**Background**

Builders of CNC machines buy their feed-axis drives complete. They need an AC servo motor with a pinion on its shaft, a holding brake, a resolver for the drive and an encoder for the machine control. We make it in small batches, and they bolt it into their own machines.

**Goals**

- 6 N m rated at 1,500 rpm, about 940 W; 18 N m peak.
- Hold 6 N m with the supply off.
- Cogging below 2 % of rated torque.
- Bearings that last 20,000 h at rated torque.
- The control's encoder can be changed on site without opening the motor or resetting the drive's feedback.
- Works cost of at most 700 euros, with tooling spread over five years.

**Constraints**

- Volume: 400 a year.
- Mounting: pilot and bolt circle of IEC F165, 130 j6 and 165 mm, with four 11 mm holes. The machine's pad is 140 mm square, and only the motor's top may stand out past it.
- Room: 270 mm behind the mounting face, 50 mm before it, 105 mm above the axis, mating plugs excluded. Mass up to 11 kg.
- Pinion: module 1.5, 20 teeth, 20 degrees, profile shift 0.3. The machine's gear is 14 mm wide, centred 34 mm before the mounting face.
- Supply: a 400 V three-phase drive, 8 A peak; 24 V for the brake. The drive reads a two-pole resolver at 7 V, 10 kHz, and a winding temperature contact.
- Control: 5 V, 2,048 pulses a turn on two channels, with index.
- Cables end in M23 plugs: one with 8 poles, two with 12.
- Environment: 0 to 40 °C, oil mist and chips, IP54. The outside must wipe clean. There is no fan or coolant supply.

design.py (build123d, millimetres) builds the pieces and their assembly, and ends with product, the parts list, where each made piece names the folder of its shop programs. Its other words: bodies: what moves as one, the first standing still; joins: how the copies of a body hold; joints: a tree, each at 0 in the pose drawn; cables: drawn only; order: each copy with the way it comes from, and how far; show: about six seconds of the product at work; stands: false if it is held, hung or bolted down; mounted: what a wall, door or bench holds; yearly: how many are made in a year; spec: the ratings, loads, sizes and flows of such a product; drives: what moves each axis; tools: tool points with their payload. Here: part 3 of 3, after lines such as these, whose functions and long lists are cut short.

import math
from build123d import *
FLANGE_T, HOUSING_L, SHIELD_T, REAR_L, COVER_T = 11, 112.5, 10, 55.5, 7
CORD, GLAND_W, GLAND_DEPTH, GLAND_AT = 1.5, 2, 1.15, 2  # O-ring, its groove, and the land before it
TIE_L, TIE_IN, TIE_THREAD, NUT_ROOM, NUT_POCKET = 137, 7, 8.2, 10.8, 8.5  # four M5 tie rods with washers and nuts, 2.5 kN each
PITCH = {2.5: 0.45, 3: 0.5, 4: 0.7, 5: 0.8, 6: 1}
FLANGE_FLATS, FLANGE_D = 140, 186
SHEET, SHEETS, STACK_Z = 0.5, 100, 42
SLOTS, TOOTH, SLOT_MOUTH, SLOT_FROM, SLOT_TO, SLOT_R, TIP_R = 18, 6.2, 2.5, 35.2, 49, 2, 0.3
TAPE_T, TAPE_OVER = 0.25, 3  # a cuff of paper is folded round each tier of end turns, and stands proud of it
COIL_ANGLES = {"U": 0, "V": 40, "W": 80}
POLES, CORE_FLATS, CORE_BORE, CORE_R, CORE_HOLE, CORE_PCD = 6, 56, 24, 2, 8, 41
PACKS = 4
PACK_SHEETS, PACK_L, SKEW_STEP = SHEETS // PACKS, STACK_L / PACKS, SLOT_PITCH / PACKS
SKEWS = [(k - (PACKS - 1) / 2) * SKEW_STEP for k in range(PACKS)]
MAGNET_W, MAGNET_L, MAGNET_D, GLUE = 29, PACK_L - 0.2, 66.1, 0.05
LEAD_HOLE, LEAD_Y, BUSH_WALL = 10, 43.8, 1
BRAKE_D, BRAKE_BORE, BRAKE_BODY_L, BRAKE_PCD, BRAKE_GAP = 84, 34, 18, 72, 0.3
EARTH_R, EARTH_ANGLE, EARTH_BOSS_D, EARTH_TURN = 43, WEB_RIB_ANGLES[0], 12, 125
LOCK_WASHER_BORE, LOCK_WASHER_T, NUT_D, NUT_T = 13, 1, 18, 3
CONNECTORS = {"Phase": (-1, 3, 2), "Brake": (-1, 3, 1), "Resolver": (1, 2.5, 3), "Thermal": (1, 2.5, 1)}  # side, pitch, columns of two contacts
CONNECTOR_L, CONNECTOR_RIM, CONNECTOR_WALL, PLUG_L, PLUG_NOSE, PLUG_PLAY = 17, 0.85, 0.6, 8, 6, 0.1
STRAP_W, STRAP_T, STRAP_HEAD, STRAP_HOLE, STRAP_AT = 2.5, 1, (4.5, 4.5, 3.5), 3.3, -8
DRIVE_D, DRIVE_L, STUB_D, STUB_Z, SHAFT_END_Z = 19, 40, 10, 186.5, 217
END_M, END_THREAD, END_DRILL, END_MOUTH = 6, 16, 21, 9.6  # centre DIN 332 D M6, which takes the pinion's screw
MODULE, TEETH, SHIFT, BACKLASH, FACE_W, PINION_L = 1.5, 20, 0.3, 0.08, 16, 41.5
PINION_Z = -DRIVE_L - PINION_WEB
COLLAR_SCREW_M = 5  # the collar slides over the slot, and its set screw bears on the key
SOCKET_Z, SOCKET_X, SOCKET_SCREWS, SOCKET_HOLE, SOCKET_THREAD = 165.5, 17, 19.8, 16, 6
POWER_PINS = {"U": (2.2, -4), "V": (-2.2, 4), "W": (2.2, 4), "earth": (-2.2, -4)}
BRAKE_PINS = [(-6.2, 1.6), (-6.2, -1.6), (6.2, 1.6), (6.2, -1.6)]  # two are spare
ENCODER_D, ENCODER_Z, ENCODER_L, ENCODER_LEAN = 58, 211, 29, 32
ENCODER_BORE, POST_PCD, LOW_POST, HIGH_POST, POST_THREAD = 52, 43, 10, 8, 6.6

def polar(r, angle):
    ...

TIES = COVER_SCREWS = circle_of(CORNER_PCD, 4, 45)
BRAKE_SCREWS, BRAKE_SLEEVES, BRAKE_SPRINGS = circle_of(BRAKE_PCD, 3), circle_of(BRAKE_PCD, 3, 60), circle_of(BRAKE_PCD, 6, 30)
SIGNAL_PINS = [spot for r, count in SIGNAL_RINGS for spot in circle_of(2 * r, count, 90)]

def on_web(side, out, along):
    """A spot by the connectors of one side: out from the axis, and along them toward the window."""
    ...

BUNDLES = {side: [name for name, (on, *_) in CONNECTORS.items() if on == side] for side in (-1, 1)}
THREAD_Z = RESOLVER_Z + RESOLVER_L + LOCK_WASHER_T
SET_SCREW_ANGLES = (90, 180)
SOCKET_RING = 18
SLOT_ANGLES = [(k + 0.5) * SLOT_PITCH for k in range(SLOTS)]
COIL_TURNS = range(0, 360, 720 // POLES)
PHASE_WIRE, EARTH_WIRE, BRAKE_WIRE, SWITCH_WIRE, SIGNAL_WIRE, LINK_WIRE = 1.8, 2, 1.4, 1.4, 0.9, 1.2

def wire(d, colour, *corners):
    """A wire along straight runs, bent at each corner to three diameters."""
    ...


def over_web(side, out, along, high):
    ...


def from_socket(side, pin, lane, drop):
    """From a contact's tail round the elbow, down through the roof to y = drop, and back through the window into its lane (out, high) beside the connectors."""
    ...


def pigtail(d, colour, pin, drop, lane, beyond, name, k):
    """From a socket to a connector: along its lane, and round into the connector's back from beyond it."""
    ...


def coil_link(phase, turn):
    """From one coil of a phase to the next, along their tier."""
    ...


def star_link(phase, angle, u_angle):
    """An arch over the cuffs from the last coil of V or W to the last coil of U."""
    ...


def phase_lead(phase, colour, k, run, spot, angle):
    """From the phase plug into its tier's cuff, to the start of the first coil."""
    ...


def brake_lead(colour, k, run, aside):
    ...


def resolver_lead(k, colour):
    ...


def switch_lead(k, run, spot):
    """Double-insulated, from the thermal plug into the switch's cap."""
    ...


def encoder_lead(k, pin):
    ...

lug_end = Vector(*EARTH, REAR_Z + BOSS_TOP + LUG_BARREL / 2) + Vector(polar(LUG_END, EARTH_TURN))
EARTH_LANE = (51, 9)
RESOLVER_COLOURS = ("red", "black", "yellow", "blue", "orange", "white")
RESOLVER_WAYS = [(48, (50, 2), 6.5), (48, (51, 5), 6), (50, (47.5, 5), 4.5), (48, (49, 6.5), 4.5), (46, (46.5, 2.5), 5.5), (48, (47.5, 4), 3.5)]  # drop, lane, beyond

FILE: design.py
# Supply rails, all from the drive cabinet, which also holds the fuses, the stop button, the torque-off circuit and the brake relay:
#   400 V three-phase, 2.2 A rated, 7 A peak when hot: power socket (28 A contacts), 0.75 mm2 leads, phase connector (8.5 A), coils U, V and W in star
#   Earth, 1 mm2: power socket, a screw of its own in the rear housing. The end faces of flange, stator housing, shield, rear housing and cover
#     are left bare and are clamped metal to metal by the tie rods (10 kN) and screws; the stack is bonded by its shrink fit
#   24 V, 0.63 A from the brake relay: power socket, 0.5 mm2 leads, brake connector, brake coil; without it the brake closes
#   7 V at 10 kHz, 50 mA from the drive's resolver input: signal socket, resolver connector, excitation pair; sine and cosine pairs return
#   24 V, 10 mA from the drive's thermal input: signal socket, thermal connector, double-insulated leads, thermal switch in its cap
#   5 V, 0.15 A from the machine control: encoder socket, encoder board with its own fuse; two sense lines and the A, B and N pairs return
# The sockets are wired to the connectors on the bench. With three plugs pulled, the rear housing comes off the brake with the resolver's null still set.
LEADS = [
    pigtail(PHASE_WIRE, "black", POWER_PINS["U"], 50, (35.5, 14), 8.5, "Phase", 2),
    pigtail(PHASE_WIRE, "blue", POWER_PINS["V"], 46.5, (49.5, 3), 6, "Phase", 3),
    pigtail(PHASE_WIRE, "red", POWER_PINS["W"], 48.5, (49.5, 5.5), 12, "Phase", 1),
    phase_lead("U", "black", 2, 11, (-15.8, 41.6), 112),
    phase_lead("V", "blue", 3, 13.5, (-18.8, 44.4), 138),
    phase_lead("W", "red", 1, 14, (-14.8, 45.6), 103),
    wire(EARTH_WIRE, "green", *from_socket(-1, POWER_PINS["earth"], EARTH_LANE, 49), over_web(-1, EARTH_LANE[0], -14, EARTH_LANE[1]), lug_end + Vector(polar(5, EARTH_TURN)), lug_end),
    *[coil_link(phase, turn) for phase, turns in (("U", (120, 240)), ("V", (120, 240)), ("W", (0, 120))) for turn in turns],
    star_link("V", 20, 6),
    star_link("W", -22, -10),
    pigtail(BRAKE_WIRE, "red", BRAKE_PINS[0], 48, (47, 11.5), 4.5, "Brake", 0),
    pigtail(BRAKE_WIRE, "black", BRAKE_PINS[1], 46, (43.5, 14), 6, "Brake", 1),
    brake_lead("red", 0, 8, 1.2),
    brake_lead("black", 1, 10, -1.2),
    *[pigtail(SIGNAL_WIRE, colour, SIGNAL_PINS[7 - k], *RESOLVER_WAYS[k], "Resolver", k) for k, colour in enumerate(RESOLVER_COLOURS)],
    *[resolver_lead(k, colour) for k, colour in enumerate(RESOLVER_COLOURS)],
    pigtail(SIGNAL_WIRE, "white", SIGNAL_PINS[8], 45.5, (50, 6), 4.5, "Thermal", 0),
    pigtail(SIGNAL_WIRE, "white", SIGNAL_PINS[1], 52.5, (43, 12), 3.5, "Thermal", 1),
    switch_lead(0, 5, (SOCKET_X + 1.2, LEAD_Y)),
    switch_lead(1, 10, (SOCKET_X - 1.2, LEAD_Y)),
    *[encoder_lead(k, pin) for k, pin in enumerate(sorted(SIGNAL_PINS[:10], key=lambda spot: spot[1]))],
]


# ================================================================ Product


def copies(name, count, first=1):
    return [f"{name}-{k}" for k in range(first, first + count)]


def made(name, material, finish, **more):
    return {name: {"folder": name.lower().replace(" ", "_"), "material": material, "finish": finish, **more}}


def unit(name, material, finish, grams, **more):
    return {"bought": name, "material": material, "finish": finish, "grams": grams, **more}


def thread(male, d, start, end, pitch=None):
    return {"male": male, "d": d, "pitch": pitch or PITCH[d], "from": list(start), "to": list(end)}


def connector_pair(name, rating, grams):
    _, pitch, columns = CONNECTORS[name]
    kind = f"keyed and latched wire-to-wire connector, {2 * columns} pins at {pitch:g}, {rating}"
    return {f"{name} {half}": unit(f"{kind}, {half_name} with crimp contacts", "PBT-GF30 V0", "black plastic", grams) for half, half_name in (("connector", "receptacle"), ("plug", "plug"))}


def put(names, way=None, travel=30, **more):
    return {"put": [names] if isinstance(names, str) else names, **({"from": list(way), "travel": travel} if way else {}), **more}


def world(x, y, z):
    """A direction of the motor's frame in the product's."""
    return [round(z, 4), round(x, 4), round(y, 4)]


FRONT, REAR, TOP = world(0, 0, -1), world(0, 0, 1), world(0, 1, 0)
PAD_WAY = world(*polar(1, 90 + ENCODER_LEAN), 0)
BRAKE = "spring-applied holding brake 8 N m, 24 V 15 W, bore 15, 84 x 30"
RESOLVER = "frameless resolver size 15, 2 poles, 7 V 10 kHz, bore 12 with keyway"
ANGLED = "angled housing for M23 x 1 socket, rotatable"
WIRE = "enamelled copper wire 0.67, class F, coil of 130 turns"  # only the wire is bought: the maker winds it
STRAP = f"cable tie {STRAP_W} x 100, ETFE, 150 C, 80 N"
TAPES = {"U": "Inner phase tape", "V": "Middle phase tape", "W": "Outer phase tape"}
STRAPS = {-1: "Power cable tie-1", 1: "Signal cable tie-1"}
TAPE = f"aramid insulating paper tape {TAPE_T} thick, class H"
STATOR_SHEETS, ROTOR_SHEETS = copies("Stator lamination", SHEETS), copies("Rotor lamination", SHEETS)
COILS = [name for phase in "UVW" for name in copies(f"Coil {phase}", 3)]
LINERS, WEDGES, MAGNETS = copies("Slot liner", SLOTS), copies("Slot wedge", SLOTS), copies("Magnet", POLES * PACKS)
BRAKE_FIXED = ["Brake body-1", "Brake coil-1", "Brake armature-1", "Brake plate-1", *copies("Brake sleeve", 3), *copies("Brake spring", 6), *copies("Brake plate screw", 3)]
CONTACTS = {"Power insert-1": copies("Power contact", 4) + copies("Signal contact", 4), "Signal insert-1": copies("Signal contact", 12, 5), "Signal insert-2": copies("Signal contact", 12, 17)}
SHELLS = {"Power insert-1": "Socket barrel-1", "Signal insert-1": "Socket barrel-2", "Signal insert-2": "Encoder socket-1"}


def coil_slots(k):
    """Numbers of the two slots in which the k-th of COILS lies."""
    middle = COIL_ANGLES["UVW"[k // 3]] + COIL_TURNS[k % 3]
    return [SLOT_ANGLES.index((middle + side * 180 / POLES) % 360) for side in (-1, 1)]


def plug_in(name):
    return put(f"{name} plug-1", path=[world(*on_web(CONNECTORS[name][0], 0, PLUG_NOSE + 2), 0), world(0, 0, 30)])


def insert_steps(insert, way):
    return [put(insert, way), put(CONTACTS[insert], way)]


product = {
    "name": "AC servo motor 6 N m, 1500 rpm, with brake, resolver, encoder and pinion",
    "yearly": 400,
    "pieces": {
        # The three castings are heat-treated to T6 before machining, which their steps leave out
        **made("Flange", "aluminium A356", "black paint", threads=[thread(False, 5, (*spot, FLANGE_T), (*spot, FLANGE_T - TIE_THREAD)) for spot in TIES]),
        **made("Stator housing", "aluminium 6063-T6", "black paint"),
        **made("Rear shield", "aluminium A356", "black paint"),
        **made("Rear housing", "aluminium A356", "black paint"),
        **made("Cover", "aluminium 6061-T6", "black paint"),
        **made("Stator lamination", "electrical steel M400-50A", "grey steel"),
        **made("Slot liner", "PET film faced with aramid paper", "white plastic"),
        **made("Slot wedge", "PET film faced with aramid paper", "white plastic"),
        **made("Shaft", "alloy steel 42CrMo4", "bright steel", threads=[thread(True, 12, (0, 0, THREAD_Z), (0, 0, STUB_Z), 1)]),
        **made("Rotor lamination", "electrical steel M400-50A", "grey steel"),
        **made("Balance ring", "aluminium 6061-T6", "aluminium"),
        **made("Pinion", "case-hardening steel 16MnCr5", "blackened steel"),
        **made("Collar", "free-cutting steel 11SMnPb30", "blackened steel"),
        **made("Encoder housing", "aluminium 6061-T6", "#2f4f9a paint"),
        **made("Encoder carrier", "aluminium 6061-T6", "aluminium"),
        **made("Hollow shaft", "stainless steel 303", "stainless steel"),
        **made("Disc hub", "aluminium 6061-T6", "aluminium"),
        **made("Encoder board", "FR4", "green plastic"),
        **made("Flexure", "stainless spring steel 301", "stainless steel"),
        **made("Gap guard", "aluminium 6061-T6", "black paint"),
        "Coil U": unit(WIRE, "copper", "copper", 98),
        "Coil V": unit(WIRE, "copper", "copper", 102),
        "Coil W": unit(WIRE, "copper", "copper", 106),
        "Inner phase tape": unit(TAPE, "aramid paper", "#e8dfc0 plastic", 2.5),
        "Middle phase tape": unit(TAPE, "aramid paper", "#e8dfc0 plastic", 2.9),
        "Outer phase tape": unit(TAPE, "aramid paper", "#e8dfc0 plastic", 3.2),
        "Thermal switch": unit("bimetal winding thermostat 140 C, opens when hot, 250 V 2 A, 13.5 x 5.4 x 2.4, with double-insulated leads", "steel", "bright steel", 0.8),
        "Insulating cap": unit("shrink cap of two layers, each proof against 4 kV, class H, 20 long", "aramid paper and polyimide film", "#c98a2b plastic", 0.2),
        "Magnet": unit(f"loaf magnet NdFeB N38SH {MAGNET_W} x {MAGNET_L:g} x 5", "neodymium", "nickel", 10.5),
        "Band": unit("glass-fibre banding tape with epoxy, 0.35 thick as wound", "glass fibre", "#c9c79a plastic", 7),
        # All bearings are sealed (2RS) and greased for life; named by their size only
        "Front bearing inner": {"bought": "BEARING 6204"},
        "Front bearing outer": {"bought": "BEARING 6204"},
        "Rear bearing inner": {"bought": "BEARING 6203"},
        "Rear bearing outer": {"bought": "BEARING 6203"},
        "Encoder bearing inner": {"bought": "BEARING 6802"},
        "Encoder bearing outer": {"bought": "BEARING 6802"},
        "Bore circlip": unit("bore circlip DIN 472 47 x 1.75, groove 49.5 x 1.85", "spring steel", "blackened spring steel", 6.5),
        "Front circlip": unit("shaft circlip DIN 471 20 x 1.2, groove 19 x 1.3", "spring steel", "blackened spring steel", 1.3),
        "Hub circlip": unit("shaft circlip DIN 471 15 x 1, groove 14.3 x 1.1", "spring steel", "blackened spring steel", 0.7),
        "Wave washer": unit("wave spring washer for bearing 6203, 39.6 x 33.2 x 0.5, 70 N", "spring steel", "bright steel", 1.4, flexible=True),
        "Front seal": unit("rotary shaft seal 20 x 35 x 7, type AS, nbr", "rubber", "black rubber", 10),
        "Rear seal": unit("rotary shaft seal 10 x 22 x 7, type AS, nbr", "rubber", "black rubber", 4.6),
        "Lead bush": unit("silicone tube 8 x 10, cut 7 long", "silicone", "black rubber", 0.25),
        "Flange O ring": unit("O-ring 108 x 1.5, fkm 75", "rubber FKM", "black rubber", 1.1),
        "Body O ring": unit("O-ring 110 x 1.5, fkm 75", "rubber FKM", "black rubber", 1.1),
        "Encoder O ring": unit("O-ring 49 x 1.5, fkm 75", "rubber FKM", "black rubber", 0.5),
        "Socket O ring": {"bought": f"ORING {SOCKET_RING}x{CORD}"},
        "Key": unit("parallel key DIN6885 A 5 x 5 x 12, steel C45", "steel C45", "bright steel", 2.1),
        "Core key": unit("parallel key DIN6885 A 8 x 7 x 45, steel C45", "steel C45", "bright steel", 19),
        "Pinion key": unit("parallel key DIN6885 A 6 x 6 x 20, steel C45", "steel C45", "bright steel", 5.3),
        "Resolver key": unit("parallel key DIN6885 A 4 x 4 x 10, steel C45", "steel C45", "bright steel", 1.1),
        "Short dowel": {"bought": "ISO2338 3x10"},
        "Long dowel": {"bought": "ISO2338 3x20"},
        "Brake body": unit(BRAKE, "mild steel S235", "zinc steel", 480, threads=[thread(False, 4, (*spot, BRAKE_BODY_L), (*spot, BRAKE_BODY_L - 10)) for spot in BRAKE_SLEEVES]),
        "Brake coil": unit(BRAKE, "copper, potted", "copper", 95),
        "Brake armature": unit(BRAKE, "mild steel S235", "nitrided grey steel", 135),
        "Brake plate": unit(BRAKE, "mild steel S235", "zinc steel", 103),
        "Brake sleeve": unit(BRAKE, "mild steel S235", "blackened steel", 1.8),
        "Brake spring": unit(BRAKE, "spring steel", "bright steel", 0.6),
        "Brake plate screw": unit(BRAKE, "steel", "zinc steel", 2.8, threads=[thread(True, 4, (0, 0, -2.5), (0, 0, -20))]),
        "Brake disc": unit(BRAKE, "resin-bonded lining", "dark brown plastic", 26),
        "Brake hub": unit(BRAKE, "steel C45", "bright steel", 52),
        "Resolver stator": unit(RESOLVER, "steel and copper", "grey steel", 75),
        "Resolver rotor": unit(RESOLVER, "steel and copper", "copper", 22),
        "Lock washer": unit("ribbed conical safety washer S12, 13 x 18 x 1", "spring steel", "blackened spring steel", 0.9),  # drawn pressed flat
        "Ring nut": unit("slotted ring or lock nut M12x1, 4 slots, 18 x 3", "brass", "nickel", 3.5, threads=[thread(False, 12, (0, 0, 0), (0, 0, NUT_T), 1)]),
        "Earth lug": unit("crimp ring terminal M4, bare, 0.5-1.5 mm2", "copper, tinned", "tin", 0.6),
        "Spring washer": unit("spring lock washer M4, DIN 127 B, 4.1 x 7.6 x 0.9", "zinc steel", "zinc steel", 0.2),
        "Socket foot": unit("flange for M23 angled socket, 25.5 square", "zinc", "black paint", 13),
        "Socket elbow": unit(ANGLED, "zinc", "black paint", 50),
        "Socket barrel": unit(ANGLED, "zinc", "nickel", 13),
        "Encoder socket": unit("straight flange socket M23 x 1, 25 square", "brass", "nickel", 28),
        "Power insert": unit("connector insert M23, 8 pins, 630 V 28 A", "PBT-GF30 V0", "white plastic", 3),
        "Signal insert": unit("connector insert M23, 12 pins, 160 V 7 A", "PBT-GF30 V0", "white plastic", 3),
        "Power contact": unit("crimp pin contact 2 mm, 28 A", "brass", "gold", 0.5),
        "Signal contact": unit("crimp pin contact 1 mm, 7 A", "brass", "gold", 0.12),
        **connector_pair("Phase", "600 V 8.5 A", 1),
        **connector_pair("Brake", "600 V 8.5 A", 0.6),
        **connector_pair("Resolver", "250 V 3 A", 1),
        **connector_pair("Thermal", "250 V 3 A", 0.5),
        "Power cable tie": unit(STRAP, "ETFE", "light blue plastic", 0.3),
        "Signal cable tie": unit(STRAP, "ETFE", "light blue plastic", 0.3),
        "Code disc": unit("reflective glass code disc 34 x 20 x 1, 1024 lines with index", "glass", "chrome", 1.5),
        "Optical sensor": unit("reflective optical encoder chip, 3 channels, 11.6 lines a mm, 2-fold interpolation, 5 V", "epoxy", "black plastic", 0.03),  # 2048 pulses a turn
        "Board plug": unit("keyed connector JST GH, 10 pins, header with plug, 1 A", "PA6", "white plastic", 0.5),
        "Low standoff": unit("male-female hexagon standoff M3 x 10 + 6, 5.5 across flats, brass", "brass", "brass", 2.2, threads=[thread(True, 3, (0, 0, -0.75), (0, 0, -6)), thread(False, 3, (0, 0, LOW_POST), (0, 0, LOW_POST - 6))]),
        "High standoff": unit("male-female hexagon standoff M3 x 8 + 6, 5.5 across flats, brass", "brass", "brass", 1.8, threads=[thread(True, 3, (0, 0, -0.75), (0, 0, -6)), thread(False, 3, (0, 0, HIGH_POST), (0, 0, HIGH_POST - 6))]),

        # The threads below get medium thread locker, which hand tools undo (the earth screw has its spring washer); listed as no join
        "Tie rod": {"bought": f"ROD M5x{TIE_L}"},  # class 8.8, cut to length
        "Tie washer": {"bought": "ISO7089 M5"},
        "Tie nut": {"bought": "ISO4032 M5"},
        "Rear housing screw": {"bought": "ISO4762 M4x50"},
        "Cover screw": {"bought": "ISO4762 M4x12", "finish": "blackened steel"},
        "Brake screw": {"bought": "ISO4762 M4x25"},
        "Resolver screw": {"bought": "ISO4762 M3x10"},
        "Earth screw": {"bought": "ISO7045 M4x8"},
        "Socket screw": {"bought": "ISO7045 M3x8", "finish": "blackened steel"},
        "Encoder socket screw": {"bought": "ISO7045 M2.5x6"},
        "Encoder screw": {"bought": "ISO10642 M3x8"},
        "Flexure screw": {"bought": "ISO4762 M3x5"},
        "Set screw": {"bought": "ISO4026 M4x5"},
        "Pinion screw": {"bought": f"ISO7380 M{END_M}x{END_THREAD}", "finish": "blackened steel"},
        "Collar screw": {"bought": f"ISO4026 M{COLLAR_SCREW_M}x8"},
        "Flange plug": {"bought": "ISO4026 M5x6"},
        "Edge plug": {"bought": "ISO4026 M6x8"},
        "Washer": {"bought": "ISO7089 M3"},
    },
    "bodies": {
        "frame": ["Flange-1"],
        "rotor": [
            "Shaft-1", *ROTOR_SHEETS, *MAGNETS, "Band-1", *copies("Balance ring", 2), "Core key-1", "Front bearing inner-1", "Rear bearing inner-1", "Front circlip-1",
            "Pinion-1", "Pinion key-1", "Pinion screw-1", "Collar-1", "Collar screw-1", "Key-1", "Brake hub-1", "Brake disc-1", "Hub circlip-1", "Resolver rotor-1", "Resolver key-1", "Lock washer-1", "Ring nut-1",
            "Hollow shaft-1", *copies("Set screw", 2), *copies("Encoder bearing inner", 2), "Disc hub-1", "Code disc-1",
        ],
    },
    "joins": [
        *[[sheet, "Stator housing-1", "press"] for sheet in STATOR_SHEETS],  # shrunk: the housing goes on at 180 C
        *[[strips[slot], name, "glue"] for k, name in enumerate(COILS) for slot in coil_slots(k) for strips in (LINERS, WEDGES)],  # impregnating varnish
        *[[name, STATOR_SHEETS[0], "glue"] for name in LINERS],
        *[[name, f"Coil {phase}-1", "glue"] for phase, tape in TAPES.items() for name in copies(tape, 2)],  # laced to the end turns, then varnished
        ["Insulating cap-1", "Coil V-1", "glue"],  # likewise
        ["Thermal switch-1", "Insulating cap-1", "press"],  # shrunk over it
        *[[name, "Shaft-1", "press"] for name in (*ROTOR_SHEETS, *copies("Balance ring", 2), "Front bearing inner-1", "Rear bearing inner-1", "Pinion-1", "Pinion key-1", "Core key-1", "Key-1", "Resolver key-1")],
        *[[name, ROTOR_SHEETS[k // POLES * PACK_SHEETS + PACK_SHEETS // 2], "glue"] for k, name in enumerate(MAGNETS)],
        *[["Band-1", name, "glue"] for name in MAGNETS],
        *[[name, "Shaft-1", "snap"] for name in ("Front circlip-1", "Hub circlip-1")],
        ["Bore circlip-1", "Flange-1", "snap"],
        ["Front seal-1", "Flange-1", "press"],
        ["Rear seal-1", "Cover-1", "press"],
        ["Short dowel-1", "Flange-1", "press"],
        ["Long dowel-1", "Rear shield-1", "press"],
        ["Short dowel-2", "Rear housing-1", "press"],
        *[[name, "Rear shield-1", "glue"] for name in copies("Lead bush", 2)],  # silicone adhesive, which also holds the leads
        *[[f"Socket elbow-{k}", f"Socket foot-{k}", "press"] for k in (1, 2)],  # sold as one, with a sealed, stiff swivel that is turned to reach the screws
        *[[insert, shell, "press"] for insert, shell in SHELLS.items()],  # keyed, sealed and clipped in
        *[[contact_name, insert, "press"] for insert, names in CONTACTS.items() for contact_name in names],  # crimped to their leads, then clipped in
        *[[f"{name} plug-1", f"{name} connector-1", "snap"] for name in CONNECTORS],
        *[[STRAPS[side], name, "tie"] for side, names in BUNDLES.items() for name in ("Rear housing-1", *[f"{name} connector-1" for name in names])],
        *[[name, "Hollow shaft-1", "glue"] for name in copies("Encoder bearing inner", 2)],
        *[[name, "Encoder carrier-1", "glue"] for name in copies("Encoder bearing outer", 2)],
        ["Disc hub-1", "Hollow shaft-1", "glue"],
        ["Code disc-1", "Disc hub-1", "glue"],
        *[[name, "Encoder housing-1", "glue"] for name in copies("Encoder screw", 3)],  # sealant under the heads
        *[[name, "Encoder carrier-1", "glue"] for name in copies("Low standoff", 3)],  # strong thread locker: they stay when the screws come out
        ["Optical sensor-1", "Encoder board-1", "solder"],
        ["Board plug-1", "Encoder board-1", "solder"],
    ],
    "joints": [{"name": "shaft", "type": "hinge", "on": "frame", "moves": "rotor", "at": [0, 0, FLANGE_FLATS / 2], "axis": REAR}],
    "drives": [{"joint": "shaft", "by": ["Coil U-1", "Magnet-1"], "rated": 6, "peak": 18, "speed": 9000, "brake": True}],
    "tools": [{"on": "Pinion-1", "at": [PINION_Z + FACE_W / 2, 0, FLANGE_FLATS / 2], "payload_kg": 0}],  # its load is a torque, given under "loads", not a mass
    "cables": LEADS,
    "order": [
        {"group": "thermal switch", "steps": [put("Thermal switch-1"), put("Insulating cap-1", world(*polar(1, COIL_ANGLES["V"] - 90), 0))]},
        {"group": "stator", "steps": [
            put(STATOR_SHEETS[0]),
            *[put(sheet, REAR, 5) for sheet in STATOR_SHEETS[1:]],
            put(LINERS, REAR, 60),
            put(WEDGES, REAR, 60),  # drawn in together with the coils
            *[put(names, in_place="wound") for phase in "WVU" for names in (copies(TAPES[phase], 2), copies(f"Coil {phase}", 3))],
            put("@thermal switch", REAR),
            put("Stator housing-1", FRONT, 110),
        ]},
        {"group": "flange", "steps": [
            put("Flange-1"),
            put("Flange plug-1", world(-1, 0, 0)),
            put(copies("Edge plug", 2), world(-1, 0, 0)),
            put("Short dowel-1", REAR),
            put("Flange O ring-1", REAR),
            put(["Front bearing inner-1", "Front bearing outer-1"], REAR),
            put("Bore circlip-1", REAR),
        ]},
        {"group": "pinion", "steps": [put("Pinion-1"), put("Collar-1", REAR)]},
        {"group": "rotor", "steps": [
            put("Shaft-1"),
            put("Balance ring-1", REAR, 190),
            put("Core key-1", TOP),
            *[put(name, REAR, 190) for name in (*ROTOR_SHEETS, "Balance ring-2")],  # the sheets go on as four warmed packs
            *[put(name, world(*polar(1, k * 360 / POLES + SKEWS[k // POLES]), 0)) for k, name in enumerate(MAGNETS)],
            put("Band-1", in_place="wound"),
            put(["Rear bearing inner-1", "Rear bearing outer-1"], REAR, 110),
            put("Key-1", TOP),
            # From here the shaft stands on its bare rear end on the press's anvil, so that no force passes a bearing's balls
            put("@flange", FRONT, 80),  # a sleeve pushes on its bearing's inner ring, through the seal's seat
            put("Front circlip-1", FRONT, 60),
            put("Front seal-1", FRONT, 60),
            put("Pinion key-1", TOP),
            put("@pinion", FRONT, 50),  # pressed on with 3 kN
            put("Pinion screw-1", FRONT),
            put("Collar screw-1", TOP),
        ]},
        {"group": "rear housing", "steps": [
            put("Rear housing-1"),
            put("Short dowel-2", REAR),
            put(copies("Socket O ring", 2), TOP),
            put(copies("Socket foot", 2), TOP),
            put(copies("Socket screw", 8), TOP),
            *[put([f"Socket elbow-{k}", f"Socket barrel-{k}"], TOP) for k in (1, 2)],
            *insert_steps("Power insert-1", REAR),
            *insert_steps("Signal insert-1", REAR),
            *[put(name, REAR) for name in ("Earth lug-1", "Spring washer-1", "Earth screw-1")],
            *[put(f"{name} connector-1", REAR) for name in CONNECTORS],
            put(list(STRAPS.values()), in_place="tied"),
        ]},
        {"group": "shield", "steps": [put("Rear shield-1"), put("Long dowel-1", REAR), put(copies("Lead bush", 2), REAR), put("Body O ring-1", FRONT), put("Body O ring-2", REAR), put("Wave washer-1", FRONT)]},
        {"group": "cover", "steps": [put("Cover-1"), put(copies("Set screw", 2, 3), REAR), put("Rear seal-1", FRONT), put("Body O ring-3", FRONT)]},
        {"group": "board", "steps": [put("Encoder board-1"), put("Optical sensor-1", FRONT), put("Board plug-1", REAR)]},
        {"group": "encoder", "steps": [
            put("Encoder carrier-1"),
            put(["Encoder bearing inner-1", "Encoder bearing outer-1"], FRONT),
            put("Hollow shaft-1", FRONT),
            put(["Encoder bearing inner-2", "Encoder bearing outer-2"], REAR),
            put("Disc hub-1", REAR),
            put("Code disc-1", REAR),
            put("Encoder O ring-1", REAR),
            put(copies("Low standoff", 3), REAR),
            put("@board", REAR),
            put(copies("High standoff", 3), REAR),
            put("Encoder housing-1", REAR),
            put(copies("Encoder screw", 3), REAR),
            put("Socket O ring-3", PAD_WAY),
            put("Encoder socket-1", PAD_WAY),
            put(copies("Encoder socket screw", 4), PAD_WAY),
            *insert_steps("Signal insert-2", PAD_WAY),
            put("Flexure-1", FRONT),
            put(copies("Flexure screw", 3), FRONT),
        ]},
        put("@rotor"),  # turned over, flange down, in a nest that clears the pinion
        put("@stator", REAR, 220),
        put("@shield", REAR, 120),
        put(copies("Tie rod", 4), REAR, 140),
        put(copies("Tie washer", 4), REAR),
        put(copies("Tie nut", 4), REAR),
        put([*BRAKE_FIXED, "Brake disc-1", "Brake hub-1"], REAR, 100),
        put(copies("Brake screw", 3), REAR, 50),
        put("Hub circlip-1", REAR, 70),
        put("Resolver key-1", TOP),
        put("@rear housing", REAR, 100),  # the three plugs pass through its window
        put(copies("Rear housing screw", 4), REAR, 70),
        put(["Resolver stator-1", "Resolver rotor-1"], REAR, 70),
        put("Lock washer-1", REAR, 50),
        put("Ring nut-1", REAR, 50),
        put(copies("Washer", 3), REAR),
        put(copies("Resolver screw", 3), REAR),
        *[plug_in(name) for name in CONNECTORS],
        put("@cover", REAR, 50),
        put(copies("Cover screw", 4), REAR),
        put("@encoder", REAR, 40),
        *[put(f"Set screw-{k + 1}", world(*polar(1, angle), 0)) for k, angle in enumerate(SET_SCREW_ANGLES)],
        put(copies("Washer", 2, 4), REAR, 60),
        put(copies("Flexure screw", 2, 4), REAR, 60),
        put("Gap guard-1", world(1, 0, 0), 70),
        put("Gap guard-2", world(-1, 0, 0), 70),
        put(copies("Encoder screw", 4, 4), REAR, 60),
    ],
    "show": [
        {"move": {"shaft": 90}, "seconds": 1},
        {"move": {"shaft": 180}, "seconds": 1},
        {"move": {"shaft": 900}, "seconds": 2.5, "steady": True},
        {"move": {"shaft": 0}, "seconds": 2},
    ],
    "stands": False,
    "mounted": ["Flange-1"],
    "spec": {
        "size": [285, 140, 165],
        "grams": 9000,
        "volts": 400,
        "watts": 940,
        "ip": 54,  # the encoder's; the motor's body is sealed for IP65, with its plugs on
        "mates": [["Flange-1", "PCD 165"]],
        "loads": [{"joint": "shaft", "newton_metres": 18}, {"on": "Pinion-1", "newtons": 1280, "way": [0, 0, -1], "at": [PINION_Z + FACE_W / 2, 0, FLANGE_FLATS / 2]}],
    },
}
